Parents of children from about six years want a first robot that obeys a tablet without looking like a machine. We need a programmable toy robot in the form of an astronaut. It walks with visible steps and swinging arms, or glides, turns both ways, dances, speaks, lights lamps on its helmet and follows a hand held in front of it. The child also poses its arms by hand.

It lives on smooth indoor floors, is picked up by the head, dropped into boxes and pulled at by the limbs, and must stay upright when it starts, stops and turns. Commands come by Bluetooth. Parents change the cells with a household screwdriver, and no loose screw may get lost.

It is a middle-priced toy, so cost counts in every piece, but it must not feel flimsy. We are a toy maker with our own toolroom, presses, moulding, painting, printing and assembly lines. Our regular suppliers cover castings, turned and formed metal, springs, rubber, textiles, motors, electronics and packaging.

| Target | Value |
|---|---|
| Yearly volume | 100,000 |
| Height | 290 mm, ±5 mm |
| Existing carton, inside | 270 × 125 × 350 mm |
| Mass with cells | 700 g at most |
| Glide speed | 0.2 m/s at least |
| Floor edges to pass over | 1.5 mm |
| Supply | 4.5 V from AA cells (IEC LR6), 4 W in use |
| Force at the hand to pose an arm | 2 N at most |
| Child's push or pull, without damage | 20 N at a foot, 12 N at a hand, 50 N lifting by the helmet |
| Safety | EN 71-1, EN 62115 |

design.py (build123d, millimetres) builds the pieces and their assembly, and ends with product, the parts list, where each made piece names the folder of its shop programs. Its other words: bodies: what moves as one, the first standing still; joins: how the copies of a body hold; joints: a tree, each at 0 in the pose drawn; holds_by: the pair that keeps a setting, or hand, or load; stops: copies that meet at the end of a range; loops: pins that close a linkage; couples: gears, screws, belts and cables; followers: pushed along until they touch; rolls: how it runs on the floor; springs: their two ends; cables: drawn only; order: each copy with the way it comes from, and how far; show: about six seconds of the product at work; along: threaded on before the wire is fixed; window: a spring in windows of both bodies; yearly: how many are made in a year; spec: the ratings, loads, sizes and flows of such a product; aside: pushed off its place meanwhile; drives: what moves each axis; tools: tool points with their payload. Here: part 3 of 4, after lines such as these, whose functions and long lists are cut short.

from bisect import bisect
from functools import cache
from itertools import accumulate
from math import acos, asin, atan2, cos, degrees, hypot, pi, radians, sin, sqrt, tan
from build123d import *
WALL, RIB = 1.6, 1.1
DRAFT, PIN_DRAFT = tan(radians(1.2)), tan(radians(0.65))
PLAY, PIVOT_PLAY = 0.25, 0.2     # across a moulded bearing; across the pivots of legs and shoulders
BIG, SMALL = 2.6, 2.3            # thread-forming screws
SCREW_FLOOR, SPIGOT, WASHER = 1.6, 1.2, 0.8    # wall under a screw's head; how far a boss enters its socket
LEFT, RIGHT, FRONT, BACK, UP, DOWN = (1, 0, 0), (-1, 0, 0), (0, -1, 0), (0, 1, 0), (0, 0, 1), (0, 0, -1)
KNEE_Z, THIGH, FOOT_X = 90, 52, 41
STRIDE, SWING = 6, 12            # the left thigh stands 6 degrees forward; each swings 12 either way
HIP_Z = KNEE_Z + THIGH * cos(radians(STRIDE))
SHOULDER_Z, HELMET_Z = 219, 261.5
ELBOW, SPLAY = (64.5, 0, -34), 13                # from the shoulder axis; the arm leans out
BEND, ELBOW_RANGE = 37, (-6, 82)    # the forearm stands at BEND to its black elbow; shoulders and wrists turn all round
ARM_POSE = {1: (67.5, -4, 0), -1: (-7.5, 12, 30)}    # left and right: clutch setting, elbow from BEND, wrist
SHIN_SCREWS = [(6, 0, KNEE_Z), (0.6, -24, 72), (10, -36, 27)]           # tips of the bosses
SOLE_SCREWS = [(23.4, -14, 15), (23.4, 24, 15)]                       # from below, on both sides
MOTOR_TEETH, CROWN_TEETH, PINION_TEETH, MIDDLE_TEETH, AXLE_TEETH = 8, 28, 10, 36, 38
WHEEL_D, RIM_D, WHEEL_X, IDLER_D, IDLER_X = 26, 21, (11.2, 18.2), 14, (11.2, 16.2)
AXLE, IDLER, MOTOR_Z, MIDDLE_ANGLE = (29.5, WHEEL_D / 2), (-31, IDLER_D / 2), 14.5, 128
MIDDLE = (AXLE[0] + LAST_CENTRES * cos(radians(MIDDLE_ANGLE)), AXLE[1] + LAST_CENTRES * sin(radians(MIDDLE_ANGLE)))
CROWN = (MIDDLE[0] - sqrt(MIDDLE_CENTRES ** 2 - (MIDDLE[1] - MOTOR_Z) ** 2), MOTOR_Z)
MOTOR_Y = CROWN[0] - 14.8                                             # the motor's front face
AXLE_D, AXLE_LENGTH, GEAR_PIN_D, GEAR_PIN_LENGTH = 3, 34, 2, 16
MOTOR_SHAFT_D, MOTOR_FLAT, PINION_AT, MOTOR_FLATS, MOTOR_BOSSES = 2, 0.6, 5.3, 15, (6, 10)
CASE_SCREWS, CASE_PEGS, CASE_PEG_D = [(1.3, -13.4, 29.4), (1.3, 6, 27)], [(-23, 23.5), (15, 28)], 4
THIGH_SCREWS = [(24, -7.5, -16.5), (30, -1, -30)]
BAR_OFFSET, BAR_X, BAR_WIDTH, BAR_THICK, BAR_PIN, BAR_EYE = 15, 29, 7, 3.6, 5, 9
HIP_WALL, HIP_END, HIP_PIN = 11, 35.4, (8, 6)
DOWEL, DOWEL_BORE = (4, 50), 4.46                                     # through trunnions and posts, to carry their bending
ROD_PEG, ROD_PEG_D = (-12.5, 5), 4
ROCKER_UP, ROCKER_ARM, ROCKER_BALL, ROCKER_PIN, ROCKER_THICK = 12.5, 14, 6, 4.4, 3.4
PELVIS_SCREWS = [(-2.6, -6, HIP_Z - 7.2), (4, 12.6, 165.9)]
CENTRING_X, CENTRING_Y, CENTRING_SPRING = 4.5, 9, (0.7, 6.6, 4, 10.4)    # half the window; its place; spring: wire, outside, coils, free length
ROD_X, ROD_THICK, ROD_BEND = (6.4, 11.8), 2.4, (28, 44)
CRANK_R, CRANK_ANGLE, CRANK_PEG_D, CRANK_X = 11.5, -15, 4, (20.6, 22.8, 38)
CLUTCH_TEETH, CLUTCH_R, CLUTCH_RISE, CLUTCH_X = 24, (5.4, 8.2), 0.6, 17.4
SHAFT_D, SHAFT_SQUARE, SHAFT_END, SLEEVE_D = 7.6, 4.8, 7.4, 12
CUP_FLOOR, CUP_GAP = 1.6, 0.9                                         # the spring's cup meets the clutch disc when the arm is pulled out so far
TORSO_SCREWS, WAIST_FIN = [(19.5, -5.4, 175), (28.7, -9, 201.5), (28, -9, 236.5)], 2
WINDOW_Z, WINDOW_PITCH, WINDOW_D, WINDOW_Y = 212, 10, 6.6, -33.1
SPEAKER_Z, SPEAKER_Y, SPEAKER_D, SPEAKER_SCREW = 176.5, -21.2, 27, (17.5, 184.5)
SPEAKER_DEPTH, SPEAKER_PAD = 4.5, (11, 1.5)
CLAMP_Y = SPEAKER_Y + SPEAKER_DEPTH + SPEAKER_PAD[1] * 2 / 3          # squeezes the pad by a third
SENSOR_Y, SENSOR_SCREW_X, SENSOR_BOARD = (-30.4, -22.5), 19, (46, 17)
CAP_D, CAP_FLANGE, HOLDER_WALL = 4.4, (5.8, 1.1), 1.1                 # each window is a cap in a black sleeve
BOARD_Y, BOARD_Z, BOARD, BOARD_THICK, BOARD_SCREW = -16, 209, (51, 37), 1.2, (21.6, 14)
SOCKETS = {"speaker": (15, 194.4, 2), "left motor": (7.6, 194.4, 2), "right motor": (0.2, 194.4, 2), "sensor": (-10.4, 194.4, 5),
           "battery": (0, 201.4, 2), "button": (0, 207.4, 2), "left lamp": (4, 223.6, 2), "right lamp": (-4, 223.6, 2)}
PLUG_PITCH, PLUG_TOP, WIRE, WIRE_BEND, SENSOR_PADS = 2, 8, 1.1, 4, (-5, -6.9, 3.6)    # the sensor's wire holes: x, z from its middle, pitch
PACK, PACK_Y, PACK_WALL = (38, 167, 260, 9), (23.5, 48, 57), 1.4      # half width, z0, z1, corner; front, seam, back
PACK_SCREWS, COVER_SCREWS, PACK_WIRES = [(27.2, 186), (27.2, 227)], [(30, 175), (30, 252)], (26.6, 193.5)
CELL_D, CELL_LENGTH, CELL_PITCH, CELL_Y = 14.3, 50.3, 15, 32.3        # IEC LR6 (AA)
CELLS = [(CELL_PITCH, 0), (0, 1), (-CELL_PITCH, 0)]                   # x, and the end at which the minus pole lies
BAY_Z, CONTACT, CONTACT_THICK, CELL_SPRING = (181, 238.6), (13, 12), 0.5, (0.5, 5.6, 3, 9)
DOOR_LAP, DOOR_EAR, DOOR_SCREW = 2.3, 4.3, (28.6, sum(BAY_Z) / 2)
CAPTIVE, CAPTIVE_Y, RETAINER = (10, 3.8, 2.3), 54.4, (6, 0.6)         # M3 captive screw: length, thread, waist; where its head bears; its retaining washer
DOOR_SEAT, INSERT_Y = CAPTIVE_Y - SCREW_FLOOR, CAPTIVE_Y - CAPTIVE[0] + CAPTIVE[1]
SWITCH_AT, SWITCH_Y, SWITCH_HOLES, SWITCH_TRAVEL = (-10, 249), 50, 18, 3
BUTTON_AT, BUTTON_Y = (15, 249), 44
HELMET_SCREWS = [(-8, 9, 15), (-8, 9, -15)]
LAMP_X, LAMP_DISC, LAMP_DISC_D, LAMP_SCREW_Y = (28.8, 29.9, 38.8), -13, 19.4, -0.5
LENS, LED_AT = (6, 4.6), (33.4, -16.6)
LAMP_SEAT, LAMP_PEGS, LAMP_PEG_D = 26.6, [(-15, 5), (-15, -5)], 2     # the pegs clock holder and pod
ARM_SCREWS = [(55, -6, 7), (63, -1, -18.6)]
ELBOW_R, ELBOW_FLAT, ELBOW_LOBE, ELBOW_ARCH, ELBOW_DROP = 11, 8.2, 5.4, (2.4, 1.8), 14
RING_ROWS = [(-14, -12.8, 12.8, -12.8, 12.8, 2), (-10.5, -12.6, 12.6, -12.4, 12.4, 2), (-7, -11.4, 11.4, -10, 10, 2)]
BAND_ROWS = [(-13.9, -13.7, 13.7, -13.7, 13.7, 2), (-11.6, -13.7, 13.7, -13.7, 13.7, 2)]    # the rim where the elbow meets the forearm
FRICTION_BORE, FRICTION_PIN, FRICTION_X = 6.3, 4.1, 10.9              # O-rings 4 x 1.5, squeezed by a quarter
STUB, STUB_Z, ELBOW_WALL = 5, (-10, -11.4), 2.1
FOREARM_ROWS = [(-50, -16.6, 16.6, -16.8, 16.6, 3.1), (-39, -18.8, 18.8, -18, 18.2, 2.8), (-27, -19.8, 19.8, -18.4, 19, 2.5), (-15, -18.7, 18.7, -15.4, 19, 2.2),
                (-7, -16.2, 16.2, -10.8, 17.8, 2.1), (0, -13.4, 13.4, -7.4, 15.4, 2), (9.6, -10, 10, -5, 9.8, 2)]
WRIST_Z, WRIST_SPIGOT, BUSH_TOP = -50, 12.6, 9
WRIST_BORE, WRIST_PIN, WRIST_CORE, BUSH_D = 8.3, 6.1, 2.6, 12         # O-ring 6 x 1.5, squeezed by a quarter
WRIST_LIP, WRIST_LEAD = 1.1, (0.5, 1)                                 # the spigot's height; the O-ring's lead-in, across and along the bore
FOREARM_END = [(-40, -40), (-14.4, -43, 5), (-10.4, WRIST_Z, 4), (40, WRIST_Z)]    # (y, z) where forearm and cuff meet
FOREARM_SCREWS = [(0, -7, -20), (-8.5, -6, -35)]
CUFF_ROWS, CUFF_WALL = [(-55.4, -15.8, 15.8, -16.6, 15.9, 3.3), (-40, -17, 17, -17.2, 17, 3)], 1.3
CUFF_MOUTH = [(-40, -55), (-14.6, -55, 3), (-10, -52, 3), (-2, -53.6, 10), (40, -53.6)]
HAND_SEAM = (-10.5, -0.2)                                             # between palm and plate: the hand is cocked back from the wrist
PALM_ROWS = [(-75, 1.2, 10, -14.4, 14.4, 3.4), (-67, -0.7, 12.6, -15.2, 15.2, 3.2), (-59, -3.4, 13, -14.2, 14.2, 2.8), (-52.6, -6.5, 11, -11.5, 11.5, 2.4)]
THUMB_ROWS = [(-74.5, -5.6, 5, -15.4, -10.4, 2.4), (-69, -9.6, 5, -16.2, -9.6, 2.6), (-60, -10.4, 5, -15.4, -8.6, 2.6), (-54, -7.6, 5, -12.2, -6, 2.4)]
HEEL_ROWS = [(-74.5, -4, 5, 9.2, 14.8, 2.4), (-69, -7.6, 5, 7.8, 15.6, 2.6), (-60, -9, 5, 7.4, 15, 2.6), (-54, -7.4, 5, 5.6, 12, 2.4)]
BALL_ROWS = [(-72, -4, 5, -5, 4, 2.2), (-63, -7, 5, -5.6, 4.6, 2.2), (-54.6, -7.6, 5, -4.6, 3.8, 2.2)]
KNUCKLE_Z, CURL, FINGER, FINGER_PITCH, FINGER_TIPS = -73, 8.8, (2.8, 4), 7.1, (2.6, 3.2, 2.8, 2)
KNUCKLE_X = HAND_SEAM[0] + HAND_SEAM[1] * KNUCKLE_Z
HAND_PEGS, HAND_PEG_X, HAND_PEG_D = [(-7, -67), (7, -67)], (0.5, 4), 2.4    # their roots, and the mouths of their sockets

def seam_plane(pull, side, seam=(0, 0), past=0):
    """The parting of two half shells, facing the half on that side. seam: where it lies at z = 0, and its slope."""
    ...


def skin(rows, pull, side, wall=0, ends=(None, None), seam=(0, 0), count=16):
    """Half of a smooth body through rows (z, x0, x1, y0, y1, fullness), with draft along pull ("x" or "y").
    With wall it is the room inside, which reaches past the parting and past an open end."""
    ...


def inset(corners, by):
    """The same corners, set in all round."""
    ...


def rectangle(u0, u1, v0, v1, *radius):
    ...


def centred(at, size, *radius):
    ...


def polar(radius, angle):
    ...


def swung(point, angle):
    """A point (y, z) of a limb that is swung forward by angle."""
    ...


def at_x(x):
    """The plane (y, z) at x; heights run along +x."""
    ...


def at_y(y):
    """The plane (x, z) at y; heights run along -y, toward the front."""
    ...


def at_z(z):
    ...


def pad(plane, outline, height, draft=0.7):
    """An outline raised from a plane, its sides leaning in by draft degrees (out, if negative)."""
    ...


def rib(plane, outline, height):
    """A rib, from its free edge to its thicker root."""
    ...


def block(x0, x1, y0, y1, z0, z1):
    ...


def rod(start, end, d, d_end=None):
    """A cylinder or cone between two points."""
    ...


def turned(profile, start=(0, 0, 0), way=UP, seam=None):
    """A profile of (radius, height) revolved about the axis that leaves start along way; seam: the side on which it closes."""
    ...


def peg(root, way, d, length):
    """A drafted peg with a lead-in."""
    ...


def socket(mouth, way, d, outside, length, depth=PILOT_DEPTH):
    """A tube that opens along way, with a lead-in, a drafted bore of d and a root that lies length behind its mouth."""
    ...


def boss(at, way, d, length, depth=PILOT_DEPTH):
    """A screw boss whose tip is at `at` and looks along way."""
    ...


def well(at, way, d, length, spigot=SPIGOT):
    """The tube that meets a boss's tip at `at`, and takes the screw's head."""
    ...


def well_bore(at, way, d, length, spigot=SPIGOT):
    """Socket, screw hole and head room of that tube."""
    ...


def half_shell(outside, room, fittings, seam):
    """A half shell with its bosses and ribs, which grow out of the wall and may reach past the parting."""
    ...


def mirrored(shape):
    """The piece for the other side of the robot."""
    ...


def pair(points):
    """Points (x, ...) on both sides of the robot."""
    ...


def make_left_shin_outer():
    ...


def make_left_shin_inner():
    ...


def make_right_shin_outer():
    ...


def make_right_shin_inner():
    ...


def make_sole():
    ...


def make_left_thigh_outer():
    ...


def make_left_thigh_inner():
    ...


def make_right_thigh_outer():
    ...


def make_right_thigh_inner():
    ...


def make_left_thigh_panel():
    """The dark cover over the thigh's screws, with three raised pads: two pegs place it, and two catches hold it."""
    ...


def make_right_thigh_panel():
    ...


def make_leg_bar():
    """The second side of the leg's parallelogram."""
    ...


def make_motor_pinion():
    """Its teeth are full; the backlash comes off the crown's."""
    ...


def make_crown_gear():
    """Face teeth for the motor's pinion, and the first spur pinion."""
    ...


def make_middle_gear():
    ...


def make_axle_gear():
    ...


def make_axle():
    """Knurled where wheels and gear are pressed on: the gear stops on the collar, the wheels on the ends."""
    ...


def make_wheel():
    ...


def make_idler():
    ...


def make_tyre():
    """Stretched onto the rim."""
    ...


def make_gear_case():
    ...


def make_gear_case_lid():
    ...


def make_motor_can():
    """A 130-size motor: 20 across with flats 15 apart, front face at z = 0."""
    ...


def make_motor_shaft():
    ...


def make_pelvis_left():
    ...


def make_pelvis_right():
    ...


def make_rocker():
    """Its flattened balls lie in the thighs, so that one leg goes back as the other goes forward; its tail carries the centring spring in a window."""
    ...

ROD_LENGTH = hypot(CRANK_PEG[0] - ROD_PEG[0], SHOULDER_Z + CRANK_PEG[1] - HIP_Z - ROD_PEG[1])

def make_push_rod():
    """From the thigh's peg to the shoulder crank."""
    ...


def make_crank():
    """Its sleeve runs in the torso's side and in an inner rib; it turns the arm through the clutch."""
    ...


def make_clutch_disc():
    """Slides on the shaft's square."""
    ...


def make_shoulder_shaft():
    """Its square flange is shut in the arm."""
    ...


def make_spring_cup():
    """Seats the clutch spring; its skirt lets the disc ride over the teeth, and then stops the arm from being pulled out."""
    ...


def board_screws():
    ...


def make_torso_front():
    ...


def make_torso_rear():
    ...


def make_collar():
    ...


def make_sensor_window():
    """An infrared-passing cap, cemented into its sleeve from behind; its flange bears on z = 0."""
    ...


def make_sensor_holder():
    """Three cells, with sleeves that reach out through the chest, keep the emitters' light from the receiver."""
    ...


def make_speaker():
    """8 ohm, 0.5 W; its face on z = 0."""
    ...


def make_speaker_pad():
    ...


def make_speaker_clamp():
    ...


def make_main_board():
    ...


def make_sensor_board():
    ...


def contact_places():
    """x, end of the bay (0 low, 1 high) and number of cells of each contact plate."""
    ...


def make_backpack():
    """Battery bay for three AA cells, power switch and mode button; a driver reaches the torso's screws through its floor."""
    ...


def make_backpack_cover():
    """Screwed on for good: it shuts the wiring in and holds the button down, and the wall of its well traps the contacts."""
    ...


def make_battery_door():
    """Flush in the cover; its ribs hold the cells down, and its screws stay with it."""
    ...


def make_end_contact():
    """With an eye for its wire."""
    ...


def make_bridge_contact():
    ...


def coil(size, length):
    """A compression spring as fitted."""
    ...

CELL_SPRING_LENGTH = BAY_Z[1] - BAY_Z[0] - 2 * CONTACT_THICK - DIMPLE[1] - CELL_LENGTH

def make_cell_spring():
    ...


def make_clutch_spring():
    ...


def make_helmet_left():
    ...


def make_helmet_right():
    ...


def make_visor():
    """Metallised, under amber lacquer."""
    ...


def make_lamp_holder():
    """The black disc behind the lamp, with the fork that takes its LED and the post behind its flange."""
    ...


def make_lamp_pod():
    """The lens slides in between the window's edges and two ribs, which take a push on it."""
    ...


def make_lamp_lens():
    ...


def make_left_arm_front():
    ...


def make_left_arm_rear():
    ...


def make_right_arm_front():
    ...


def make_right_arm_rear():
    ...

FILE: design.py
def forearm_frame():
    """The forearm's frame, as seen from the elbow's axis."""
    return Pos(0, 0, -ELBOW_DROP) * Rot(-BEND, 0, 0)


def elbow_body(wall=0):
    """Barrel, ring and the square stub that the forearm shuts in."""
    start, low = -0.6 * (wall > 0), STUB_Z[1]
    with BuildPart() as body:
        add(turned([(0, start), (ELBOW_R - wall, start), (ELBOW_R - 0.5 - wall, ELBOW_FLAT - wall, 5 - wall), (0, ELBOW_FLAT - wall)], way=LEFT))
        add(skin(RING_ROWS, "x", 1, wall, ((wall + 0.1, 0, 0), (wall + 0.1, 0, 0)), count=6))
        add(forearm_frame() * pad(at_x(start), rectangle(wall - STUB, STUB - wall, low - 1.7 + wall, 6), STUB - wall - start, 0.6))
        if wall:    # the hollows of barrel and ring open into each other
            add(pad(at_x(start), rectangle(-6, 6, -11, -4), ELBOW_FLAT - wall - 1.2 - start))
    return body.part


@cache
def make_elbow_left():
    """One half of the black elbow; an O-ring on its pin gives the joint its friction."""
    r, pin = (FRICTION_BORE - PLAY) / 2, FRICTION_PIN / 2
    with BuildPart() as half:
        add(elbow_body())
        add(skin(BAND_ROWS, "x", 1, 0, ((0.5, 0.03, 0.03), (0.9, 0.06, 0.06)), count=7))
        add(elbow_body(ELBOW_WALL), mode=Mode.SUBTRACT)
        add(forearm_frame() * pad(at_x(STUB - 0.5), rectangle(0.4 - STUB, STUB - 0.4, STUB_Z[1] - 1.4, STUB_Z[1] - 0.05), 2.8, 0))
        add(turned([(0, ELBOW_FLAT - 0.5), (r, ELBOW_FLAT - 0.5), (r, FRICTION_X - 0.9), (pin, FRICTION_X - 0.9), (pin, FRICTION_X + 0.7), (pin - 0.3, FRICTION_X + 1), (0, FRICTION_X + 1)], way=LEFT))
        add(rod((ELBOW_FLAT - ELBOW_WALL - 0.5, 0, 0), (FRICTION_X - 2.1, 0, 0), 3.4), mode=Mode.SUBTRACT)
    return half.part


def make_elbow_right():
    return mirrored(make_elbow_left())


def forearm_top(gap):
    """All that lies above the forearm's oblique mouth."""
    return forearm_frame().inverse() * block(-30, 30, -30, 30, -ELBOW_DROP - gap, 20)


def beyond_line(line, z, lift=0):
    """All between a line (y, z), drawn out across x, and the height z."""
    return pad(at_x(-40), inset([*line, (line[-1][0], z), (line[0][0], z)], -lift), 80, 0)


def forearm_body(side, wall=0):
    rows = [(WRIST_Z - 2, *FOREARM_ROWS[0][1:]), *FOREARM_ROWS[1:]]
    end = beyond_line([(y, z + abs(y) * PIN_DRAFT, *r) for y, z, *r in [*FOREARM_END[:-1], (0, WRIST_Z), FOREARM_END[-1]]], -70, wall)
    return skin(rows, "y", side, wall) - [end, *([forearm_top(0.35 + wall)] if side < 0 else [])]


def forearm_openings(side):
    """The wrist's bore with its lead-in; the rear half is open to the elbow, and the front half has a notch for its stub."""
    mouth = forearm_top(0.05) if side > 0 else pad(at_y(1), rectangle(-STUB - 0.4, STUB + 0.4, -8, 3), STUB + 1.4)
    r, (across, along) = WRIST_BORE / 2, WRIST_LEAD
    return [mouth, turned([(0, -WRIST_LIP - along), (r + 2 * across, -WRIST_LIP - along), (r, along - WRIST_LIP), (r, 5), (0, 5)], (0, 0, WRIST_Z))]


@cache
def forearm_half(side):
    """The front (-1) or rear (1) half of the left forearm."""
    (high, low), z, seam, spigot = STUB_Z, WRIST_Z, seam_plane("y", side), 0.45
    fittings = [rib(at_y(0), rectangle(-WRIST_BORE / 2 - 1.45, WRIST_BORE / 2 + 1.45, z, z + 4.4), -side * 22)]
    if side > 0:    # the braced fork for the elbow's stub, and the braced shelf that backs the wrist's bush
        fittings.append(rib(at_y(-STUB), rectangle(-9, 9, low + 0.2, high - 0.2), -28) - pad(at_y(-STUB - 1), rectangle(-STUB - 0.25, STUB + 0.25, -20, 0), -2 * STUB - 1.1))
        fittings += [rib(at_y(0.1 - STUB), rectangle(x * (STUB + 0.7), x * (STUB + 1.9), low + 0.7, high + 2.8), -28) for x in (1, -1)]
        fittings += [rib(at_y(0.2), rectangle(x * 8, x * 22, low + 0.1, high - 0.1), -28) for x in (1, -1)]
        fittings.append(rib(at_y(-2), rectangle(-4.2, 4.2, z + BUSH_TOP + 0.2, z + BUSH_TOP + 1.4), -22))
        fittings.append(rib(at_y(-1.8), rectangle(-0.55, 0.55, z + BUSH_TOP + 0.8, z + BUSH_TOP + 8), -22))
        fittings += [well(at, BACK, SMALL, 30, spigot) for at in FOREARM_SCREWS]
    else:
        fittings += [rib(at_y(-STUB - 0.1), rectangle(-3.5, 3.5, low - 1.4, low - 0.2), 14), *(boss(at, BACK, SMALL, 18) for at in FOREARM_SCREWS)]
    with BuildPart() as half:
        add(half_shell(forearm_body(side), forearm_body(side, WALL), fittings, seam))
        add(turned([(0, -WRIST_LIP), (WRIST_SPIGOT / 2 - 0.3, -WRIST_LIP), (WRIST_SPIGOT / 2, 0.3 - WRIST_LIP), (WRIST_SPIGOT / 2, 1), (0, 1)], (0, 0, z), seam=(0, -side, 0)).split(seam))
        add(forearm_openings(side), mode=Mode.SUBTRACT)
        if side > 0:
            add([well_bore(at, BACK, SMALL, 30, spigot) for at in FOREARM_SCREWS], mode=Mode.SUBTRACT)
    return half.part


def make_left_forearm_front():
    return forearm_half(-1)


def make_left_forearm_rear():
    return forearm_half(1)


def make_right_forearm_front():
    return mirrored(forearm_half(-1))


def make_right_forearm_rear():
    return mirrored(forearm_half(1))


def cuff_body(wall=0):
    """With wall: the hollow that takes the hand, which widens toward its mouth."""
    (z0, *mouth), (z1, *_) = CUFF_ROWS
    rows = [(z0, *mouth), (z1, *(v - (v > 0 and k < 4) * 0.5 + (v < 0) * 0.5 for k, v in enumerate(mouth)))] if wall else CUFF_ROWS
    return [skin(rows, "y", side, wall, count=4) for side in (1, -1)]


@cache
def make_cuff():
    """Sits on the forearm's spigot, keyed by its stepped end; the fist holds it on."""
    with BuildPart() as cuff:
        add(cuff_body())
        with BuildPart(mode=Mode.SUBTRACT):
            add(cuff_body(CUFF_WALL))
            add(beyond_line(FOREARM_END, -70, -CUFF_WALL - 0.05), mode=Mode.INTERSECT)
        add(beyond_line(FOREARM_END, -70, -0.05), mode=Mode.INTERSECT)
        add(beyond_line(CUFF_MOUTH, -70), mode=Mode.SUBTRACT)
        add(rod((0, 0, WRIST_Z - 2), (0, 0, WRIST_Z + 1), WRIST_SPIGOT + 0.2), mode=Mode.SUBTRACT)
    return cuff.part


def finger(y, tip):
    """A finger that curls a quarter turn from its knuckle, and tapers to its tip."""
    centre, (thick, wide) = Vector(KNUCKLE_X - CURL, y, KNUCKLE_Z), FINGER
    section = lambda reach, size: Plane(centre + Vector(-reach, 0, -CURL), x_dir=BACK, z_dir=RIGHT) * Wire([Edge.make_ellipse(wide * size, thick * size)])
    curl = Solid.make_loft([section(0, 1).rotate(Axis(centre, FRONT), 21.5 * k) for k in range(4, -1, -1)])
    return curl + Solid.make_loft([section(tip * share, size) for share, size in ((0, 1), (0.55, 0.94), (0.85, 0.8), (1, 0.55))], True)


def palm_body(wall=0):
    """The cupped palm, with thumb, heel and ball."""
    lobes = [skin(rows, "x", -1, wall, ((4, 0.3, 0.4), (3, 0.3, 0.4)), HAND_SEAM, 8) for rows in (THUMB_ROWS, HEEL_ROWS, BALL_ROWS)]
    return skin(PALM_ROWS, "x", -1, wall, ((2.4, 0.1, 0.1), (2, 0.1, 0.1)), HAND_SEAM, 10) + lobes


@cache
def make_wrist_bush():
    """The flange of the wrist: shut in the forearm, with the fist's peg cemented into it."""
    r, hole = (WRIST_BORE - PLAY) / 2, (WRIST_PIN + 0.04) / 2
    with BuildPart() as bush:
        add(turned([(hole + 0.06, 3.4), (hole + 0.3, 3.1), (r - 0.02, 3.1), (r, 4.55), (BUSH_D / 2, 4.55), (BUSH_D / 2 - 0.03, 6.2), (r + 0.15, 6.2), (r + 0.1, BUSH_TOP), (hole, BUSH_TOP)]))
    return bush.part


@cache
def make_left_fist():
    """Palm, four curled fingers and the hollow wrist peg, which carries an O-ring above its blended root."""
    r, pin, core, z = (WRIST_BORE - PLAY) / 2, WRIST_PIN / 2, WRIST_CORE / 2, WRIST_Z
    wrist = [(0, -3.5), (8, -3.1), (8, -1.6), (r, -1.45), (r, 1), (pin, 1.1, 0.6), (pin, BUSH_TOP - 0.5), (pin - 0.3, BUSH_TOP - 0.1), (core + 0.12, BUSH_TOP), (core, -1.4), (0, -1.4)]
    with BuildPart() as fist:
        add(palm_body())
        for k, tip in enumerate(FINGER_TIPS):
            add(finger((k - 1.5) * FINGER_PITCH, tip))
        add(palm_body(WALL), mode=Mode.SUBTRACT)
        add([turned(wrist, (0, 0, z), seam=BACK), *(peg((HAND_PEG_X[0], *at), LEFT, HAND_PEG_D + 0.02, 7) for at in HAND_PEGS)])
    return fist.part


def make_right_fist():
    return mirrored(make_left_fist())


def hand_plate_body(wall=0):
    return skin([(KNUCKLE_Z - 0.4, *PALM_ROWS[0][1:]), *PALM_ROWS[1:-1], (WRIST_Z - 3.7, *PALM_ROWS[-1][1:])], "x", 1, wall, ((3.5, 0.25, 0.12), (2, 0.1, 0.1)), HAND_SEAM, 10)


@cache
def make_left_hand_plate():
    """The white back of the glove."""
    sockets = [socket((HAND_PEG_X[1], *at), RIGHT, HAND_PEG_D, HAND_PEG_D + 2.2, 12) for at in HAND_PEGS]
    with BuildPart() as back:
        add(half_shell(hand_plate_body(), hand_plate_body(WALL), sockets, seam_plane("x", 1, HAND_SEAM)))
    return back.part


def make_right_hand_plate():
    return mirrored(make_left_hand_plate())


# ---------------------------------------------------------------- standard parts
def screw(d, length, head, height, tip):
    """A pan head screw with a cross recess; the head bears on z = 0."""
    with BuildPart() as part:
        add(turned([(0, -length), (tip[0] / 2, -length), (d / 2, tip[1] - length), (d / 2, 0), (head / 2, 0), (head / 2, height * 0.58), (head * 0.33, height), (0, height)]))
        with Locations((0, 0, height)):
            Box(head * 0.55, 0.55, height, mode=Mode.SUBTRACT)
            Box(0.55, head * 0.55, height, mode=Mode.SUBTRACT)
    return part.part


@cache
def make_screw():
    return screw(BIG, 8, 4.9, 2.16, (0.5, 2.08))


@cache
def make_small_screw():
    return screw(SMALL, 8, 4.4, 1.91, (0.5, 1.84))


@cache
def make_door_screw():
    """A captive screw: it slides in the door along its waist."""
    length, thread, waist = CAPTIVE
    with BuildPart() as captive:
        add(screw(3, length, 5.6, 2.4, (2.4, 0.3)))
        add(ring(4, waist, thread - length, 0), mode=Mode.SUBTRACT)
    return captive.part


@cache
def make_door_washer():
    """Pushed over the screw's thread, it grips the waist behind it and keeps the screw in the door."""
    return ring(RETAINER[0], CAPTIVE[2] - 0.05, 0, RETAINER[1])


def ring(outside, inside, z0, z1):
    with BuildPart() as part:
        add(rod((0, 0, z0), (0, 0, z1), outside))
        add(rod((0, 0, z0 - 1), (0, 0, z1 + 1), inside), mode=Mode.SUBTRACT)
    return part.part


@cache
def make_insert():
    return ring(4, 3, -4, 0)


@cache
def make_washer():
    return ring(8, 2.7, 0, WASHER)


def o_ring(inside, cord=1.5):
    with BuildPart() as part:
        Torus((inside + cord) / 2, cord / 2)
    return part.part


@cache
def make_elbow_ring():
    return o_ring(4)


@cache
def make_wrist_ring():
    return o_ring(6)


@cache
def make_gear_pin():
    with BuildPart() as pin:
        Cylinder(GEAR_PIN_D / 2, GEAR_PIN_LENGTH, align=(Align.CENTER, Align.CENTER, Align.MIN))
        chamfer(pin.edges().filter_by(GeomType.CIRCLE), 0.2)
    return pin.part


@cache
def make_hip_pin():
    with BuildPart() as pin:
        Cylinder(DOWEL[0] / 2, DOWEL[1])
        chamfer(pin.edges().filter_by(GeomType.CIRCLE), 0.4)
    return pin.part


@cache
def make_cell():
    r = CELL_D / 2
    with BuildPart() as cell:
        add(turned([(0, 0), (r - 0.4, 0), (r, 0.5), (r, 48.6), (r - 0.4, 49.1), (2.55, 49.1), (2.55, CELL_LENGTH), (0, CELL_LENGTH)]))
    return cell.part


@cache
def make_led():
    with BuildPart() as led:
        add(turned([(0, 0), (1.9, 0), (1.9, 1), (1.5, 1), (1.5, 5.16, 1.4), (0, 5.16)]))
        add([block(x - 0.25, x + 0.25, -0.25, 0.25, -4, 0) for x in (1.25, -1.25)])
    return led.part


@cache
def make_switch_body():
    """A slide switch with mounting ears on z = 0."""
    with BuildPart() as body:
        add([block(-5.8, 5.8, -2.8, 2.8, -5.6, 0), block(-11.5, 11.5, -2.8, 2.8, 0, 0.5)])
        add([block(x - 0.6, x + 0.6, -0.2, 0.2, -9, -5.6) for x in (-3, 0, 3)])
        add(block(-1.5 - SWITCH_TRAVEL / 2, 1.5 + SWITCH_TRAVEL / 2, -1.55, 1.55, -2.5, 1), mode=Mode.SUBTRACT)
        with Locations((SWITCH_HOLES / 2, 0), (-SWITCH_HOLES / 2, 0)):
            Hole(SMALL / 2 + 0.15, 3)
    return body.part


@cache
def make_switch_knob():
    with BuildPart() as knob:
        add(block(-1.5, 1.5, -1.5, 1.5, -2.45, 8.5))
    return knob.part


@cache
def make_button_body():
    """A 6 x 6 tact switch with a long plunger."""
    with BuildPart() as body:
        add([block(-3, 3, -3, 3, 0, 3.6), *(block(x * 2.9, x * 3.3, -0.4, 0.4, -3, 1) for x in (1, -1))])
        add(rod((0, 0, 1), (0, 0, 4), 3.56), mode=Mode.SUBTRACT)
    return body.part


@cache
def make_button_plunger():
    with BuildPart() as plunger:
        add(rod((0, 0, 1.3), (0, 0, 14), 3.5))
    return plunger.part

def plug_body(ways, grip=0):
    """A JST PH housing with its key; the socket grips its ends."""
    half = (ways - 1) * PLUG_PITCH / 2 + 1.45 - grip
    return block(-half, half, -1.75, 1.75, 1.2, PLUG_TOP) + block(-0.9, 0.9, 1.7, 2.25, 2.5, PLUG_TOP)


def plug(ways):
    with BuildPart() as part:
        add(plug_body(ways))
        add(pad(at_z(6.2), centred((0, 0), ((ways - 1) * PLUG_PITCH + 3.8, 4.5)), PLUG_TOP - 6.2, 0))
    return part.part


def header(ways):
    half = (ways - 1) * PLUG_PITCH / 2 + 1.95
    with BuildPart() as part:
        add(block(-half, half, -2.25, 2.25, 0, 6))
        add(plug_body(ways, 0.03), mode=Mode.SUBTRACT)
    return part.part


@cache
def make_plug():
    return plug(2)


@cache
def make_sensor_plug():
    return plug(5)


@cache
def make_socket():
    return header(2)


@cache
def make_sensor_socket():
    return header(5)


# ---------------------------------------------------------------- places in the pose
def facing(at, way, across=None):
    return Location(Plane(Vector(at), x_dir=across, z_dir=Vector(way)))


def sided(side, point):
    return (side * point[0], *point[1:])


def heads(frame, side, bosses, way, lift=SCREW_FLOOR):
    """The places of the screws that go into these bosses."""
    return [frame * facing(Vector(sided(side, at)) + Vector(sided(side, way)) * lift, sided(side, way)) for at in bosses]


def spot(frame, *point):
    return [round(v, 3) for v in (frame * Pos(*point)).position]


def heading(frame, *way):
    return [round(v, 5) for v in (frame * Pos(*way)).position - frame.position]


def rod_eyes(side):
    """Both eyes (y, z) of a push rod, and the angle at which they put the crank."""
    y, z = swung(ROD_PEG, side * STRIDE)
    z += HIP_Z
    far = hypot(y, z - SHOULDER_Z)
    angle = degrees(atan2(z - SHOULDER_Z, y) + acos((CRANK_R ** 2 + far ** 2 - ROD_LENGTH ** 2) / (2 * CRANK_R * far)))
    return (y, z), (polar(CRANK_R, angle)[0], SHOULDER_Z + polar(CRANK_R, angle)[1]), angle


def meshed(angle, teeth, mate, at, mate_at):
    """The angle at which a gear of mate teeth meshes with one that stands at angle."""
    line = degrees(atan2(mate_at[1] - at[1], mate_at[0] - at[0]))
    return line + 180 - 180 / mate - (angle - line) * teeth / mate


SIDES = (1, -1)
FLIP = {1: Location(), -1: Rot(0, 180, 0)}    # a piece that serves both sides is turned over for the right
THIGH_AT = {s: Pos(0, 0, HIP_Z) * Rot(-s * STRIDE, 0, 0) for s in SIDES}
BOOT_AT = {s: Pos(s * FOOT_X, -s * THIGH * sin(radians(STRIDE)), 0) for s in SIDES}
BAR_AT = {s: Pos(s * (BAR_X + BAR_THICK / 2) - BAR_THICK / 2, BAR_OFFSET, 0) * THIGH_AT[s] for s in SIDES}
ROCKER_ANGLE = degrees(asin(ROCKER_UP * tan(radians(STRIDE)) / ROCKER_ARM))
ROCKER_AT = Pos(0, 0, HIP_Z + ROCKER_UP) * Rot(0, 0, ROCKER_ANGLE)
CENTRING_AT = (-CENTRING_X, CENTRING_Y, HIP_Z + ROCKER_UP)    # the spring lies against the right seat, and the turned rocker squeezes it
CENTRING_END = spot(ROCKER_AT, CENTRING_X, CENTRING_Y + CENTRING_SPRING[1] / 2, 0)[0]
EYES = {s: rod_eyes(s) for s in SIDES}
ROD_AT = {s: Pos(0, *low) * Rot(degrees(atan2(low[0] - high[0], high[1] - low[1])), 0, 0) * Rot(0, 0, 90 - 90 * s) for s, (low, high, _) in EYES.items()}
CRANK_AT = {s: Pos(0, 0, SHOULDER_Z) * Rot(EYES[s][2], 0, 0) * FLIP[s] for s in SIDES}
ARM_AT = {s: Pos(0, 0, SHOULDER_Z) * Rot(EYES[s][2] - CRANK_ANGLE - ARM_POSE[s][0], 0, 0) for s in SIDES}
SHAFT_AT = {s: ARM_AT[s] * Rot(180 if s > 0 else 270, 0, 0) * FLIP[s] for s in SIDES}
ELBOW_AT = {s: ARM_AT[s] * Pos(sided(s, ELBOW)) * Rot(0, -s * SPLAY, 0) * Rot(-ARM_POSE[s][1], 0, 0) for s in SIDES}
FOREARM_AT = {s: ELBOW_AT[s] * forearm_frame() for s in SIDES}
HAND_AT = {s: FOREARM_AT[s] * Rot(0, 0, s * ARM_POSE[s][2]) for s in SIDES}
HELMET_AT = Pos(0, 0, HELMET_Z)
MIDDLE_TURN = meshed(0, AXLE_TEETH, PINION_TEETH, AXLE, MIDDLE)
CROWN_TURN = meshed(MIDDLE_TURN, MIDDLE_TEETH, PINION_TEETH, MIDDLE, CROWN)
MOTOR_TURN = 180 / MOTOR_TEETH - (CROWN_TURN - 180) * CROWN_TEETH / MOTOR_TEETH
MOTOR_AT = facing((0, MOTOR_Y, MOTOR_Z), BACK, RIGHT)
BOARD_AT = facing((0, BOARD_Y, BOARD_Z), BACK, RIGHT)
SENSOR_AT = facing((0, SENSOR_Y[1] + BOARD_THICK, WINDOW_Z), FRONT, LEFT)
SOCKET_AT = {name: facing((x, BOARD_Y + BOARD_THICK, z), BACK, RIGHT) for name, (x, z, _) in SOCKETS.items()}
SWITCH_PLACE = facing((SWITCH_AT[0], SWITCH_Y, SWITCH_AT[1]), BACK, RIGHT)
BUTTON_PLACE = facing((BUTTON_AT[0], BUTTON_Y, BUTTON_AT[1]), BACK, RIGHT)


def on_shaft(side, at, angle=0, x=0):
    """The place of a gear or pin that lies across a boot."""
    return BOOT_AT[side] * facing((x, *at), LEFT, BACK) * Rot(0, 0, angle)


def in_bay(x, end, lift=0):
    """A place at one end of the battery bay, looking into it."""
    way = 1 - 2 * end
    return facing((x, CELL_Y, BAY_Z[end] + way * lift), (0, 0, way), (way, 0, 0))


@cache
def make_centring_spring():
    return coil(CENTRING_SPRING, CENTRING_END + CENTRING_X)


if __name__ == "__main__":
    screw_big, screw_small = make_screw(), make_small_screw()
    assembly = Compound(children=[
        Location() * make_torso_front(),  # Torso front-1
        Location() * make_torso_rear(),  # Torso rear-1
        *[at * screw_big for at in heads(Location(), 1, pair(TORSO_SCREWS), BACK)],  # Torso screw
        Location() * make_collar(),  # Collar-1
        *[facing((k * WINDOW_PITCH, SENSOR_Y[0] + HOLDER_WALL, WINDOW_Z), FRONT) * make_sensor_window() for k in (-1, 0, 1)],  # Sensor window
        Location() * make_sensor_holder(),  # Sensor holder-1
        SENSOR_AT * make_sensor_board(),  # Sensor board-1
        *[facing((x, SENSOR_Y[1] + BOARD_THICK, WINDOW_Z), BACK) * screw_small for x in (SENSOR_SCREW_X, -SENSOR_SCREW_X)],  # Sensor screw
        facing((0, SPEAKER_Y, SPEAKER_Z), BACK) * make_speaker(),  # Speaker-1
        facing((0, SPEAKER_Y + SPEAKER_DEPTH, SPEAKER_Z), BACK) * make_speaker_pad(),  # Speaker pad-1
        Location() * make_speaker_clamp(),  # Speaker clamp-1
        *[facing((x, CLAMP_Y + WALL, z), BACK) * screw_small for x, z in pair([SPEAKER_SCREW])],  # Speaker screw
        BOARD_AT * make_main_board(),  # Main board-1
        *[at * make_socket() for name, at in SOCKET_AT.items() if name != "sensor"],  # Socket
        *[at * make_plug() for name, at in SOCKET_AT.items() if name != "sensor"],  # Plug
        SOCKET_AT["sensor"] * make_sensor_socket(),  # Sensor socket-1
        SOCKET_AT["sensor"] * make_sensor_plug(),  # Sensor plug-1
        *[at * screw_small for at in heads(Location(), 1, board_screws(), BACK, BOARD_THICK)],  # Board screw
        Location() * make_backpack(),  # Backpack-1
        *[facing((x, PACK_Y[0] + PACK_WALL, z), BACK) * screw_big for x, z in pair(PACK_SCREWS)],  # Backpack screw
        *[in_bay(x, end) * make_end_contact() for x, end, cells in contact_places() if cells == 1],  # End contact
        *[in_bay(x, end) * make_bridge_contact() for x, end, cells in contact_places() if cells == 2],  # Bridge contact
        *[in_bay(x, end, CONTACT_THICK) * make_cell_spring() for x, end in CELLS],  # Cell spring
        *[in_bay(x, end, CONTACT_THICK + CELL_SPRING_LENGTH) * make_cell() for x, end in CELLS],  # Cell
        SWITCH_PLACE * make_switch_body(),  # Power switch-1
        SWITCH_PLACE * Pos(SWITCH_TRAVEL / 2, 0, 0) * make_switch_knob(),  # Switch knob-1
        *[SWITCH_PLACE * Pos(x * SWITCH_HOLES / 2, 0, 0.5) * screw_small for x in SIDES],  # Switch screw
        BUTTON_PLACE * make_button_body(),  # Mode button-1
        BUTTON_PLACE * make_button_plunger(),  # Button plunger-1
        Location() * make_backpack_cover(),  # Backpack cover-1
        *[facing((x, PACK_Y[1] + SCREW_FLOOR, z), BACK) * screw_small for x, z in pair(COVER_SCREWS)],  # Cover screw
        *[facing((x, INSERT_Y, z), BACK) * make_insert() for x, z in pair([DOOR_SCREW])],  # Door insert
        Location() * make_battery_door(),  # Battery door-1
        *[facing((x, CAPTIVE_Y, z), BACK) * make_door_screw() for x, z in pair([DOOR_SCREW])],  # Door screw
        *[facing((x, INSERT_Y + 0.2, z), BACK) * make_door_washer() for x, z in pair([DOOR_SCREW])],  # Door washer
        HELMET_AT * make_helmet_left(),  # Helmet left-1
        HELMET_AT * make_helmet_right(),  # Helmet right-1
        *[at * screw_small for at in heads(HELMET_AT, 1, HELMET_SCREWS, LEFT)],  # Helmet screw
        HELMET_AT * make_visor(),  # Visor-1
        *[HELMET_AT * FLIP[s] * make_lamp_holder() for s in SIDES],  # Lamp holder
        *[HELMET_AT * FLIP[s] * facing((LED_AT[0], LED_AT[1], 0), FRONT, UP) * make_led() for s in SIDES],  # Lamp LED
        *[HELMET_AT * FLIP[s] * make_lamp_lens() for s in SIDES],  # Lamp lens
        *[HELMET_AT * FLIP[s] * make_lamp_pod() for s in SIDES],  # Lamp pod
        *[HELMET_AT * FLIP[s] * facing((LAMP_SEAT, LAMP_SCREW_Y, 0), RIGHT) * screw_small for s in SIDES],  # Lamp screw
        Location() * make_pelvis_left(),  # Pelvis left-1
        Location() * make_pelvis_right(),  # Pelvis right-1
        *[at * screw_small for at in heads(Location(), 1, PELVIS_SCREWS, RIGHT)],  # Pelvis screw
        *[facing((0, y, HIP_Z), LEFT) * make_hip_pin() for y in (0, BAR_OFFSET)],  # Hip pin
        ROCKER_AT * make_rocker(),  # Rocker-1
        facing(CENTRING_AT, LEFT) * make_centring_spring(),  # Centring spring-1
        *[facing((s * HIP_END, 0, HIP_Z), (s, 0, 0)) * make_washer() for s in SIDES],  # Hip washer
        *[facing((s * (HIP_END + WASHER), 0, HIP_Z), (s, 0, 0)) * screw_small for s in SIDES],  # Hip screw
        THIGH_AT[1] * make_left_thigh_outer(),  # Left thigh outer-1
        THIGH_AT[1] * make_left_thigh_inner(),  # Left thigh inner-1
        THIGH_AT[1] * make_left_thigh_panel(),  # Left thigh panel-1
        THIGH_AT[-1] * make_right_thigh_outer(),  # Right thigh outer-1
        THIGH_AT[-1] * make_right_thigh_inner(),  # Right thigh inner-1
        THIGH_AT[-1] * make_right_thigh_panel(),  # Right thigh panel-1
        *[at * screw_big for s in SIDES for at in heads(THIGH_AT[s], s, THIGH_SCREWS, LEFT)],  # Thigh screw
        *[BAR_AT[s] * make_leg_bar() for s in SIDES],  # Leg bar
        BOOT_AT[1] * make_left_shin_outer(),  # Left shin outer-1
        BOOT_AT[1] * make_left_shin_inner(),  # Left shin inner-1
        BOOT_AT[-1] * make_right_shin_outer(),  # Right shin outer-1
        BOOT_AT[-1] * make_right_shin_inner(),  # Right shin inner-1
        *[at * screw_big for s in SIDES for at in heads(BOOT_AT[s], s, SHIN_SCREWS, RIGHT)],  # Shin screw
        *[BOOT_AT[s] * make_sole() for s in SIDES],  # Sole
        *[at * screw_big for s in SIDES for at in heads(BOOT_AT[s], 1, pair(SOLE_SCREWS), DOWN)],  # Sole screw
        *[BOOT_AT[s] * make_gear_case() for s in SIDES],  # Gear case
        *[BOOT_AT[s] * make_gear_case_lid() for s in SIDES],  # Gear case lid
        *[at * screw_small for s in SIDES for at in heads(BOOT_AT[s], 1, CASE_SCREWS, LEFT)],  # Case screw
        *[BOOT_AT[s] * MOTOR_AT * make_motor_can() for s in SIDES],  # Motor
        *[BOOT_AT[s] * MOTOR_AT * Rot(0, 0, MOTOR_TURN) * make_motor_shaft() for s in SIDES],  # Motor shaft
        *[BOOT_AT[s] * MOTOR_AT * Pos(0, 0, PINION_AT) * Rot(0, 0, MOTOR_TURN) * make_motor_pinion() for s in SIDES],  # Motor pinion
        *[on_shaft(s, CROWN, CROWN_TURN) * make_crown_gear() for s in SIDES],  # Crown gear
        *[on_shaft(s, MIDDLE, MIDDLE_TURN) * make_middle_gear() for s in SIDES],  # Middle gear
        *[on_shaft(s, AXLE) * make_axle_gear() for s in SIDES],  # Axle gear
        *[on_shaft(s, at, x=-GEAR_PIN_LENGTH / 2) * make_gear_pin() for s in SIDES for at in (CROWN, MIDDLE)],  # Gear pin
        *[on_shaft(s, at) * make_axle() for s in SIDES for at in (AXLE, IDLER)],  # Axle
        *[BOOT_AT[s] * facing((x * WHEEL_X[0], *AXLE), (x, 0, 0)) * make_wheel() for s in SIDES for x in SIDES],  # Wheel
        *[BOOT_AT[s] * facing((x * WHEEL_X[0], *AXLE), (x, 0, 0)) * make_tyre() for s in SIDES for x in SIDES],  # Tyre
        *[BOOT_AT[s] * facing((x * IDLER_X[0], *IDLER), (x, 0, 0)) * make_idler() for s in SIDES for x in SIDES],  # Idler
        *[ROD_AT[s] * make_push_rod() for s in SIDES],  # Push rod
        *[CRANK_AT[s] * make_crank() for s in SIDES],  # Crank
        *[SHAFT_AT[s] * make_shoulder_shaft() for s in SIDES],  # Shoulder shaft
        *[SHAFT_AT[s] * make_clutch_disc() for s in SIDES],  # Clutch disc
        *[SHAFT_AT[s] * facing((SHAFT_END, 0, 0), LEFT) * make_clutch_spring() for s in SIDES],  # Clutch spring
        *[SHAFT_AT[s] * facing((SHAFT_END, 0, 0), LEFT) * make_spring_cup() for s in SIDES],  # Spring cup
        *[SHAFT_AT[s] * facing((SHAFT_END - CUP_FLOOR, 0, 0), RIGHT) * screw_small for s in SIDES],  # Clutch screw
        ARM_AT[1] * make_left_arm_front(),  # Left arm front-1
        ARM_AT[1] * make_left_arm_rear(),  # Left arm rear-1
        ARM_AT[-1] * make_right_arm_front(),  # Right arm front-1
        ARM_AT[-1] * make_right_arm_rear(),  # Right arm rear-1
        *[at * screw_small for s in SIDES for at in heads(ARM_AT[s], s, ARM_SCREWS, BACK)],  # Arm screw
        *[ELBOW_AT[s] * make_elbow_left() for s in SIDES],  # Elbow left
        *[ELBOW_AT[s] * make_elbow_right() for s in SIDES],  # Elbow right
        *[ELBOW_AT[s] * facing((x * FRICTION_X, 0, 0), LEFT) * make_elbow_ring() for s in SIDES for x in SIDES],  # Elbow ring
        FOREARM_AT[1] * make_left_forearm_front(),  # Left forearm front-1
        FOREARM_AT[1] * make_left_forearm_rear(),  # Left forearm rear-1
        FOREARM_AT[-1] * make_right_forearm_front(),  # Right forearm front-1
        FOREARM_AT[-1] * make_right_forearm_rear(),  # Right forearm rear-1
        *[at * screw_small for s in SIDES for at in heads(FOREARM_AT[s], s, FOREARM_SCREWS, BACK)],  # Forearm screw
        *[FOREARM_AT[s] * make_cuff() for s in SIDES],  # Cuff
        *[HAND_AT[s] * Pos(0, 0, WRIST_Z + 2.2) * make_wrist_ring() for s in SIDES],  # Wrist ring
        *[HAND_AT[s] * Pos(0, 0, WRIST_Z) * make_wrist_bush() for s in SIDES],  # Wrist bush
        HAND_AT[1] * make_left_fist(),  # Left fist-1
        HAND_AT[1] * make_left_hand_plate(),  # Left hand plate-1
        HAND_AT[-1] * make_right_fist(),  # Right fist-1
        HAND_AT[-1] * make_right_hand_plate(),  # Right hand plate-1
    ])


# ---------------------------------------------------------------- the product
WHITE, BLACK, RED, GREY, NATURAL = "white plastic", "black plastic", "#d0202a plastic", "#3c3d42 plastic", "ivory plastic"
HANDED = {"thigh outer": WHITE, "thigh inner": WHITE, "thigh panel": GREY, "shin outer": WHITE, "shin inner": WHITE, "arm front": WHITE, "arm rear": WHITE,
          "forearm front": WHITE, "forearm rear": WHITE, "fist": BLACK, "hand plate": WHITE}
NAME = {1: "Left", -1: "Right"}
MADE = [
    ("ABS", WHITE, ["Torso front", "Torso rear", "Backpack", "Backpack cover", "Battery door", "Pelvis left", "Pelvis right", "Helmet left", "Helmet right", "Lamp pod", "Speaker clamp", "Wrist bush"]),
    *(("ABS", finish, [f"{hand} {name}" for hand in NAME.values()]) for name, finish in HANDED.items()),
    ("ABS", BLACK, ["Sole", "Elbow left", "Elbow right", "Lamp holder", "Sensor holder"]),
    ("ABS", RED, ["Collar", "Cuff"]),
    ("ABS", "gold", ["Visor"]),
    ("ABS", NATURAL, ["Gear case", "Gear case lid"]),
    ("PC", "clear", ["Lamp lens"]),
    ("PC", BLACK, ["Sensor window"]),
    ("acetal (POM)", NATURAL, ["Motor pinion", "Crown gear", "Middle gear", "Axle gear", "Wheel", "Idler",
                               "Leg bar", "Rocker", "Push rod", "Crank", "Clutch disc", "Shoulder shaft", "Spring cup"]),
    ("TPE", "black rubber", ["Tyre"]),
    ("cold-heading steel C10C", "nickel", ["Axle"]),
    ("brass C260", "nickel", ["End contact", "Bridge contact"]),
    ("spring steel", "nickel", ["Cell spring"]),
    ("spring steel", "steel", ["Clutch spring", "Centring spring"]),
    ("FR4", "green", ["Main board", "Sensor board"]),
]
MOTOR = {"bought": "brushed motor 130 size, 4.5 V 1.5 W, 10000 rpm, with D-cut shaft and 100 nF capacitor", "material": "steel", "finish": "zinc steel"}
SWITCH = {"bought": "slide switch, 1 pole 2 throw, 3 A 6 V, holes 18 apart", "material": "steel", "finish": BLACK}
BUTTON = {"bought": "tact switch 6 x 6 x 14, 50 mA", "material": "PA6", "finish": BLACK}
BOUGHT = [
    ({"bought": "TAPPING 2.6x8"}, ["Torso screw", "Backpack screw", "Thigh screw", "Shin screw", "Sole screw"]),
    ({"bought": "TAPPING 2.3x8"}, ["Sensor screw", "Speaker screw", "Board screw", "Switch screw", "Cover screw", "Helmet screw", "Lamp screw", "Pelvis screw", "Hip screw", "Case screw",
                                   "Clutch screw", "Arm screw", "Forearm screw"]),
    ({"bought": "captive pan head screw M3 x 10, waisted", "material": "steel", "finish": "zinc steel",
      "threads": [{"male": True, "d": 3, "pitch": 0.5, "from": [0, 0, CAPTIVE[1] - CAPTIVE[0]], "to": [0, 0, -CAPTIVE[0]]}]}, ["Door screw"]),
    ({"bought": "push-on retaining washer for M3 captive screws, 2.25 x 6 x 0.6", "material": "PA6", "finish": NATURAL, "flexible": True}, ["Door washer"]),
    ({"bought": "INSERT M3x4"}, ["Door insert"]),
    ({"bought": "large washer DIN 9021, 2.7 x 8 x 0.8", "material": "steel", "finish": "zinc steel"}, ["Hip washer"]),
    ({"bought": "hardened dowel pin DIN 6325, 4 x 50", "material": "steel", "finish": "steel"}, ["Hip pin"]),
    ({"bought": "ISO2338 2x16"}, ["Gear pin"]),
    *(({"bought": f"ORING {inside}x1.5", "material": "rubber NBR", "finish": "black rubber"}, [name]) for name, inside in (("Elbow ring", 4), ("Wrist ring", 6))),
    ({"bought": "CELL AA", "grams": 23}, ["Cell"]),
    ({"bought": "LED 3", "finish": "clear"}, ["Lamp LED"]),
    ({"bought": "speaker 27 mm, 8 ohm 0.5 W", "material": "steel", "finish": BLACK, "grams": 5}, ["Speaker"]),
    ({"bought": "self-adhesive foam pad 11 x 1.5", "material": "foam", "finish": "black rubber"}, ["Speaker pad"]),
    ({**MOTOR, "grams": 16}, ["Motor"]), (MOTOR, ["Motor shaft"]),
    ({**SWITCH, "grams": 1}, ["Power switch"]), ({**SWITCH, "grams": 0.1}, ["Switch knob"]),
    ({**BUTTON, "grams": 0.3}, ["Mode button"]), ({**BUTTON, "grams": 0.1}, ["Button plunger"]),
    *(({"bought": f"JST {code}, 2 A", "material": "PA6", "finish": NATURAL, "grams": 0.2}, [name]) for name, code in
      (("Socket", "B2B-PH-K socket"), ("Plug", "PHR-2 plug"), ("Sensor socket", "B5B-PH-K socket"), ("Sensor plug", "PHR-5 plug"))),
]


def copies(name, count):
    return [f"{name}-{k + 1}" for k in range(count)]


def own(side, name, count=1):
    """The copies of a piece that belong to one side."""
    return [f"{NAME[side]} {name}-1"] if name in HANDED else copies(name, 2 * count)[::side][:count][::side]


def one(side, name):
    return own(side, name)[0]


def put(what, way=None, travel=40):
    return {"put": [what] if isinstance(what, str) else what, **({"from": list(way), "travel": travel} if way else {})}


def group(name, *steps):
    return {"group": name, "steps": list(steps)}


def plugs(*names):
    order = [name for name in SOCKETS if name != "sensor"]
    return [f"Plug-{order.index(name) + 1}" for name in names]


def hinge(name, on, moves, at, axis=RIGHT, **more):
    return {"name": name, "type": "hinge", "on": on, "moves": moves, "at": list(at), "axis": list(axis), **more}


def named(side, *words):
    return [f"{NAME[side].lower()} {word}" for word in words]


def side_bodies(s):
    lists = {"thigh": [("thigh outer",), ("thigh inner",), ("thigh panel",), ("Thigh screw", 2)], "bar": [("Leg bar",)],
             "boot": [("shin outer",), ("shin inner",), ("Shin screw", 3), ("Sole",), ("Sole screw", 4), ("Gear case",), ("Gear case lid",), ("Case screw", 2), ("Motor",), ("Gear pin", 2)],
             "rotor": [("Motor shaft",), ("Motor pinion",)], "crown gear": [("Crown gear",)], "middle gear": [("Middle gear",)],
             "wheels": [("Axle gear",), ("Wheel", 2), ("Tyre", 2)], "idlers": [("Idler", 2)], "rod": [("Push rod",)], "crank": [("Crank",)], "clutch": [("Clutch disc",)],
             "arm": [("arm front",), ("arm rear",), ("Arm screw", 2), ("Shoulder shaft",), ("Spring cup",), ("Clutch screw",), ("Clutch spring",)],
             "forearm": [("Elbow left",), ("Elbow right",), ("Elbow ring", 2), ("forearm front",), ("forearm rear",), ("Forearm screw", 2), ("Cuff",)],
             "hand": [("fist",), ("hand plate",), ("Wrist bush",), ("Wrist ring",)]}
    axles = dict(zip(("wheels", "idlers"), zip(own(s, "Axle", 2))))
    return {named(s, body)[0]: [*(c for entry in entries for c in own(s, *entry)), *axles.get(body, ())] for body, entries in lists.items()}


def side_joins(s):
    drive, idle = own(s, "Axle", 2)
    pressed = [(one(s, "Motor pinion"), one(s, "Motor shaft")), (one(s, "Axle gear"), drive), *((wheel, drive) for wheel in own(s, "Wheel", 2)),
               *zip(own(s, "Tyre", 2), own(s, "Wheel", 2)), *((idler, idle) for idler in own(s, "Idler", 2)), (one(s, "Lamp LED"), one(s, "Lamp holder")),
               (one(s, "Door washer"), one(s, "Door screw")), (one(s, "Door insert"), "Backpack cover-1")]    # the knurled insert is melted in
    cemented = [(one(s, "hand plate"), one(s, "fist")), (one(s, "fist"), one(s, "Wrist bush"))]
    return [*([*both, "press"] for both in pressed), *([*both, "glue"] for both in cemented), [one(s, "thigh panel"), one(s, "thigh outer"), "snap"]]


def side_joints(s):
    thigh, bar, boot, rod_body, crank, arm, forearm, hand, clutch = named(s, "thigh", "bar", "boot", "rod", "crank", "arm", "forearm", "hand", "clutch")
    hip, knee, shoulder, elbow, wrist, rotor = named(s, "hip", "knee", "shoulder", "elbow", "wrist", "rotor")
    bend = ARM_POSE[s][1]
    spinning = {"wheels": AXLE, "idlers": IDLER, "middle gear": MIDDLE, "crown gear": CROWN}
    return [
        # The foot drives move the hips by way of the floor, and the drag of their gears holds them
        hinge(hip, "torso", thigh, (s * HIP_WALL, 0, HIP_Z), range=[-SWING - s * STRIDE, SWING - s * STRIDE], holds_by="load"),
        hinge(knee, thigh, boot, spot(BOOT_AT[s], 0, 0, KNEE_Z), LEFT),
        hinge(bar, "torso", bar, (s * BAR_X, BAR_OFFSET, HIP_Z)),
        *(hinge(*named(s, body, "boot", body), spot(BOOT_AT[s], 0, *at), LEFT) for body, at in spinning.items()),
        hinge(rotor, boot, rotor, spot(BOOT_AT[s], 0, MOTOR_Y, MOTOR_Z), BACK),
        hinge(rod_body, thigh, rod_body, (s * ROD_X[0], *EYES[s][0])),
        hinge(crank, "torso", crank, (s * CRANK_X[1], 0, SHOULDER_Z)),
        hinge(shoulder, crank, arm, (s * CRANK_X[1], 0, SHOULDER_Z), holds_by=[one(s, "Clutch disc"), one(s, "Crank")]),
        {"name": clutch, "type": "slide", "on": arm, "moves": clutch, "at": [s * CLUTCH_X, 0, SHOULDER_Z], "axis": [-s, 0, 0], "range": [0, CLUTCH_RISE]},
        hinge(elbow, arm, forearm, spot(ELBOW_AT[s], 0, 0, 0), heading(ELBOW_AT[s], *RIGHT), range=[end - BEND - bend for end in ELBOW_RANGE], holds_by=[own(s, "Elbow ring", 2)[0], one(s, "arm front")]),
        hinge(wrist, forearm, hand, spot(HAND_AT[s], 0, 0, WRIST_Z), heading(HAND_AT[s], 0, 0, s), holds_by=[one(s, "Wrist ring"), one(s, "forearm front")]),
    ]


def side_stops(s):
    pairs = {"hip": [(one(s, "thigh inner"), f"Pelvis {NAME[s].lower()}-1")] * 2, "elbow": [(one(s, "Elbow left"), one(s, half)) for half in ("arm rear", "arm front")]}
    ranges = {joint["name"]: joint.get("range") for joint in side_joints(s)}
    return [{"joint": joint, "at": end, "between": list(between)} for name, ends in pairs.items() for joint in named(s, name) for end, between in zip(ranges[joint], ends)]


def side_loops(s):
    lean = atan2(ROCKER_UP, ROCKER_ARM)    # the ball rises in its slot as it draws inward
    return [{"between": named(s, "bar", "boot"), "at": [s * BAR_X, *spot(BOOT_AT[s], 0, BAR_OFFSET, KNEE_Z)[1:]], "axis": list(LEFT)},
            {"between": named(s, "rod", "crank"), "at": [s * ROD_X[1], *EYES[s][1]], "axis": list(LEFT)},
            {"between": [*named(s, "thigh"), "rocker"], "type": "slot", "at": spot(ROCKER_AT, s * ROCKER_ARM, 0, 0),
             "axis": heading(THIGH_AT[s], s * cos(lean), 0, sin(lean)), "along": heading(THIGH_AT[s], -s * sin(lean), 0, cos(lean))}]


def side_couples(s):
    stages = (("middle gear", "wheels", -AXLE_TEETH / PINION_TEETH, "Middle gear", "Axle gear"), ("crown gear", "middle gear", -MIDDLE_TEETH / PINION_TEETH, "Crown gear", "Middle gear"),
              ("rotor", "crown gear", -CROWN_TEETH / MOTOR_TEETH, "Motor pinion", "Crown gear"))
    return [{"follows": named(s, a)[0], "drive": named(s, b)[0], "ratio": ratio, "between": [one(s, p), one(s, q)]} for a, b, ratio, p, q in stages]


def clutch_spring(s):
    arm, clutch = named(s, "arm", "clutch")
    return {"copy": one(s, "Clutch spring"), "from": [arm, [s * SHAFT_END, 0, SHOULDER_Z]], "to": [clutch, [s * CLUTCH_X, 0, SHOULDER_Z]]}


def leg_steps(s):
    """Each leg is built open on its half of the pelvis, so that every eye is in sight and the motor's lead is laid in with its plug on."""
    out, inward, (drive, idle), (wheels, tyres, idlers) = (s, 0, 0), (-s, 0, 0), own(s, "Axle", 2), (own(s, name, 2) for name in ("Wheel", "Tyre", "Idler"))
    motor, axle, gearbox, leg = named(s, "motor", "axle", "gearbox", "leg")
    return [
        group(motor, put([one(s, "Motor"), one(s, "Motor shaft")]), put(one(s, "Motor pinion"), BACK, 10)),
        group(axle, put(drive), put(one(s, "Axle gear"), LEFT, 20)),
        group(gearbox, put(one(s, "Gear case")), put(own(s, "Gear pin", 2), LEFT), put(one(s, "Crown gear"), LEFT), put("@" + motor, LEFT), put(one(s, "Middle gear"), LEFT),
              put("@" + axle, LEFT), put(idle, LEFT), put(one(s, "Gear case lid"), LEFT), put(own(s, "Case screw", 2), LEFT),
              *(put(what, way, 15) for k, way in enumerate((LEFT, RIGHT)) for what in ([wheels[k], idlers[k]], tyres[k]))),
        group(leg, put(f"Pelvis {NAME[s].lower()}-1"), put(one(s, "thigh inner"), out), put(one(s, "shin inner"), inward, 60), put(one(s, "Leg bar"), out), put("@" + gearbox, out, 60),
              put(one(s, "thigh outer"), out), put(own(s, "Thigh screw", 2), out), put(one(s, "Hip washer"), out), put(one(s, "Hip screw"), out),
              put(one(s, "shin outer"), out, 60), put(own(s, "Shin screw", 3), inward, 50), put(one(s, "Sole"), DOWN), put(own(s, "Sole screw", 4), DOWN), put(one(s, "Push rod"), inward, 20)),
    ]


def arm_steps(s):
    joint, hand, forearm, shoulder, arm = named(s, "elbow joint", "fist", "lower arm", "shoulder joint", "whole arm")
    lower, upper, rings, inward = (lambda *way: heading(FOREARM_AT[s], *way)), (lambda *way: heading(ARM_AT[s], *way)), own(s, "Elbow ring", 2), (-s, 0, 0)
    slant = [lower(0, -0.5, 0), lower(0, *polar(30, 180 + BEND + 3))]
    return [
        group(joint, put(one(s, "Elbow left")), put(one(s, "Elbow right"), heading(ELBOW_AT[s], *RIGHT), 15), *(put(ring, heading(ELBOW_AT[s], *way), 6) for ring, way in zip(rings, (LEFT, RIGHT)))),
        group(hand, put(one(s, "fist")), put(one(s, "hand plate"), heading(HAND_AT[s], s, 0, 0), 15), put(one(s, "Wrist ring"), lower(*UP), 12)),
        group(forearm, put(one(s, "forearm rear")), put("@" + joint, lower(*FRONT)), put(one(s, "Wrist bush"), lower(*FRONT), 20), {"put": own(s, "forearm front"), "path": slant},
              put(own(s, "Forearm screw", 2), lower(*BACK)), put(one(s, "Cuff"), lower(*DOWN), 15), put("@" + hand, lower(*DOWN), 20)),
        group(shoulder, put(one(s, "Shoulder shaft")), *(put(one(s, name), inward, 30) for name in ("Crank", "Clutch disc", "Clutch spring", "Spring cup", "Clutch screw"))),
        group(arm, put(one(s, "arm front")), put("@" + shoulder, upper(*BACK)), put("@" + forearm, upper(*BACK)), put(one(s, "arm rear"), upper(*BACK)), put(own(s, "Arm screw", 2), upper(*BACK))),
    ]


def lamp_steps(s):
    lamp, out = named(s, "lamp")[0], (s, 0, 0)
    return [group(lamp, put(one(s, "Lamp pod")), put(one(s, "Lamp lens"), (-s, 0, 0), 12)),
            group(*named(s, "helmet half"), put(f"Helmet {NAME[s].lower()}-1"), put(one(s, "Lamp holder"), out, 10), put(one(s, "Lamp LED"), out, 10), put("@" + lamp, out, 15),
                  put(one(s, "Lamp screw"), (-s, 0, 0), 20))]


def leads(colours, *stations):
    """Wires side by side, in arcs through stations (body, point, step from wire to wire)."""
    wires = []
    for k, colour in enumerate(colours):
        points = [Vector(at) + Vector(step) * (k - (len(colours) - 1) / 2) for _, at, step in stations]
        chords = [b - a for a, b in zip(points, points[1:])]
        ways = [(u.normalized() * v.length + v.normalized() * u.length).normalized() for u, v in zip(chords, chords[1:])]
        first, last = (chord * (2 * chord.dot(way) / chord.dot(chord)) - way for chord, way in ((chords[0], ways[0]), (chords[-1], ways[-1])))
        wires.append({"d": WIRE, "finish": f"{colour} plastic",
                      "through": [[body, [round(v, 2) for v in at], [round(v, 3) for v in way.normalized()]] for (body, _, _), at, way in zip(stations, points, [first, *ways, last])]})
    return wires


def run(step, *points, body="torso", frame=Location()):
    return [(body, spot(frame, *at), heading(frame, *step)) for at in points]


def to_plug(name, up=-1, turn=90):
    """The last stations of a lead: it turns into its plug from below (or, with 1, from above)."""
    (x, z, _), y = SOCKETS[name], BOARD_Y + BOARD_THICK + PLUG_TOP - 0.2
    return run((PLUG_PITCH, 0, 0), *((x, y + out, z + up * (WIRE_BEND - along)) for along, out in (polar(WIRE_BEND, angle) for angle in range(turn, -1, -45))))
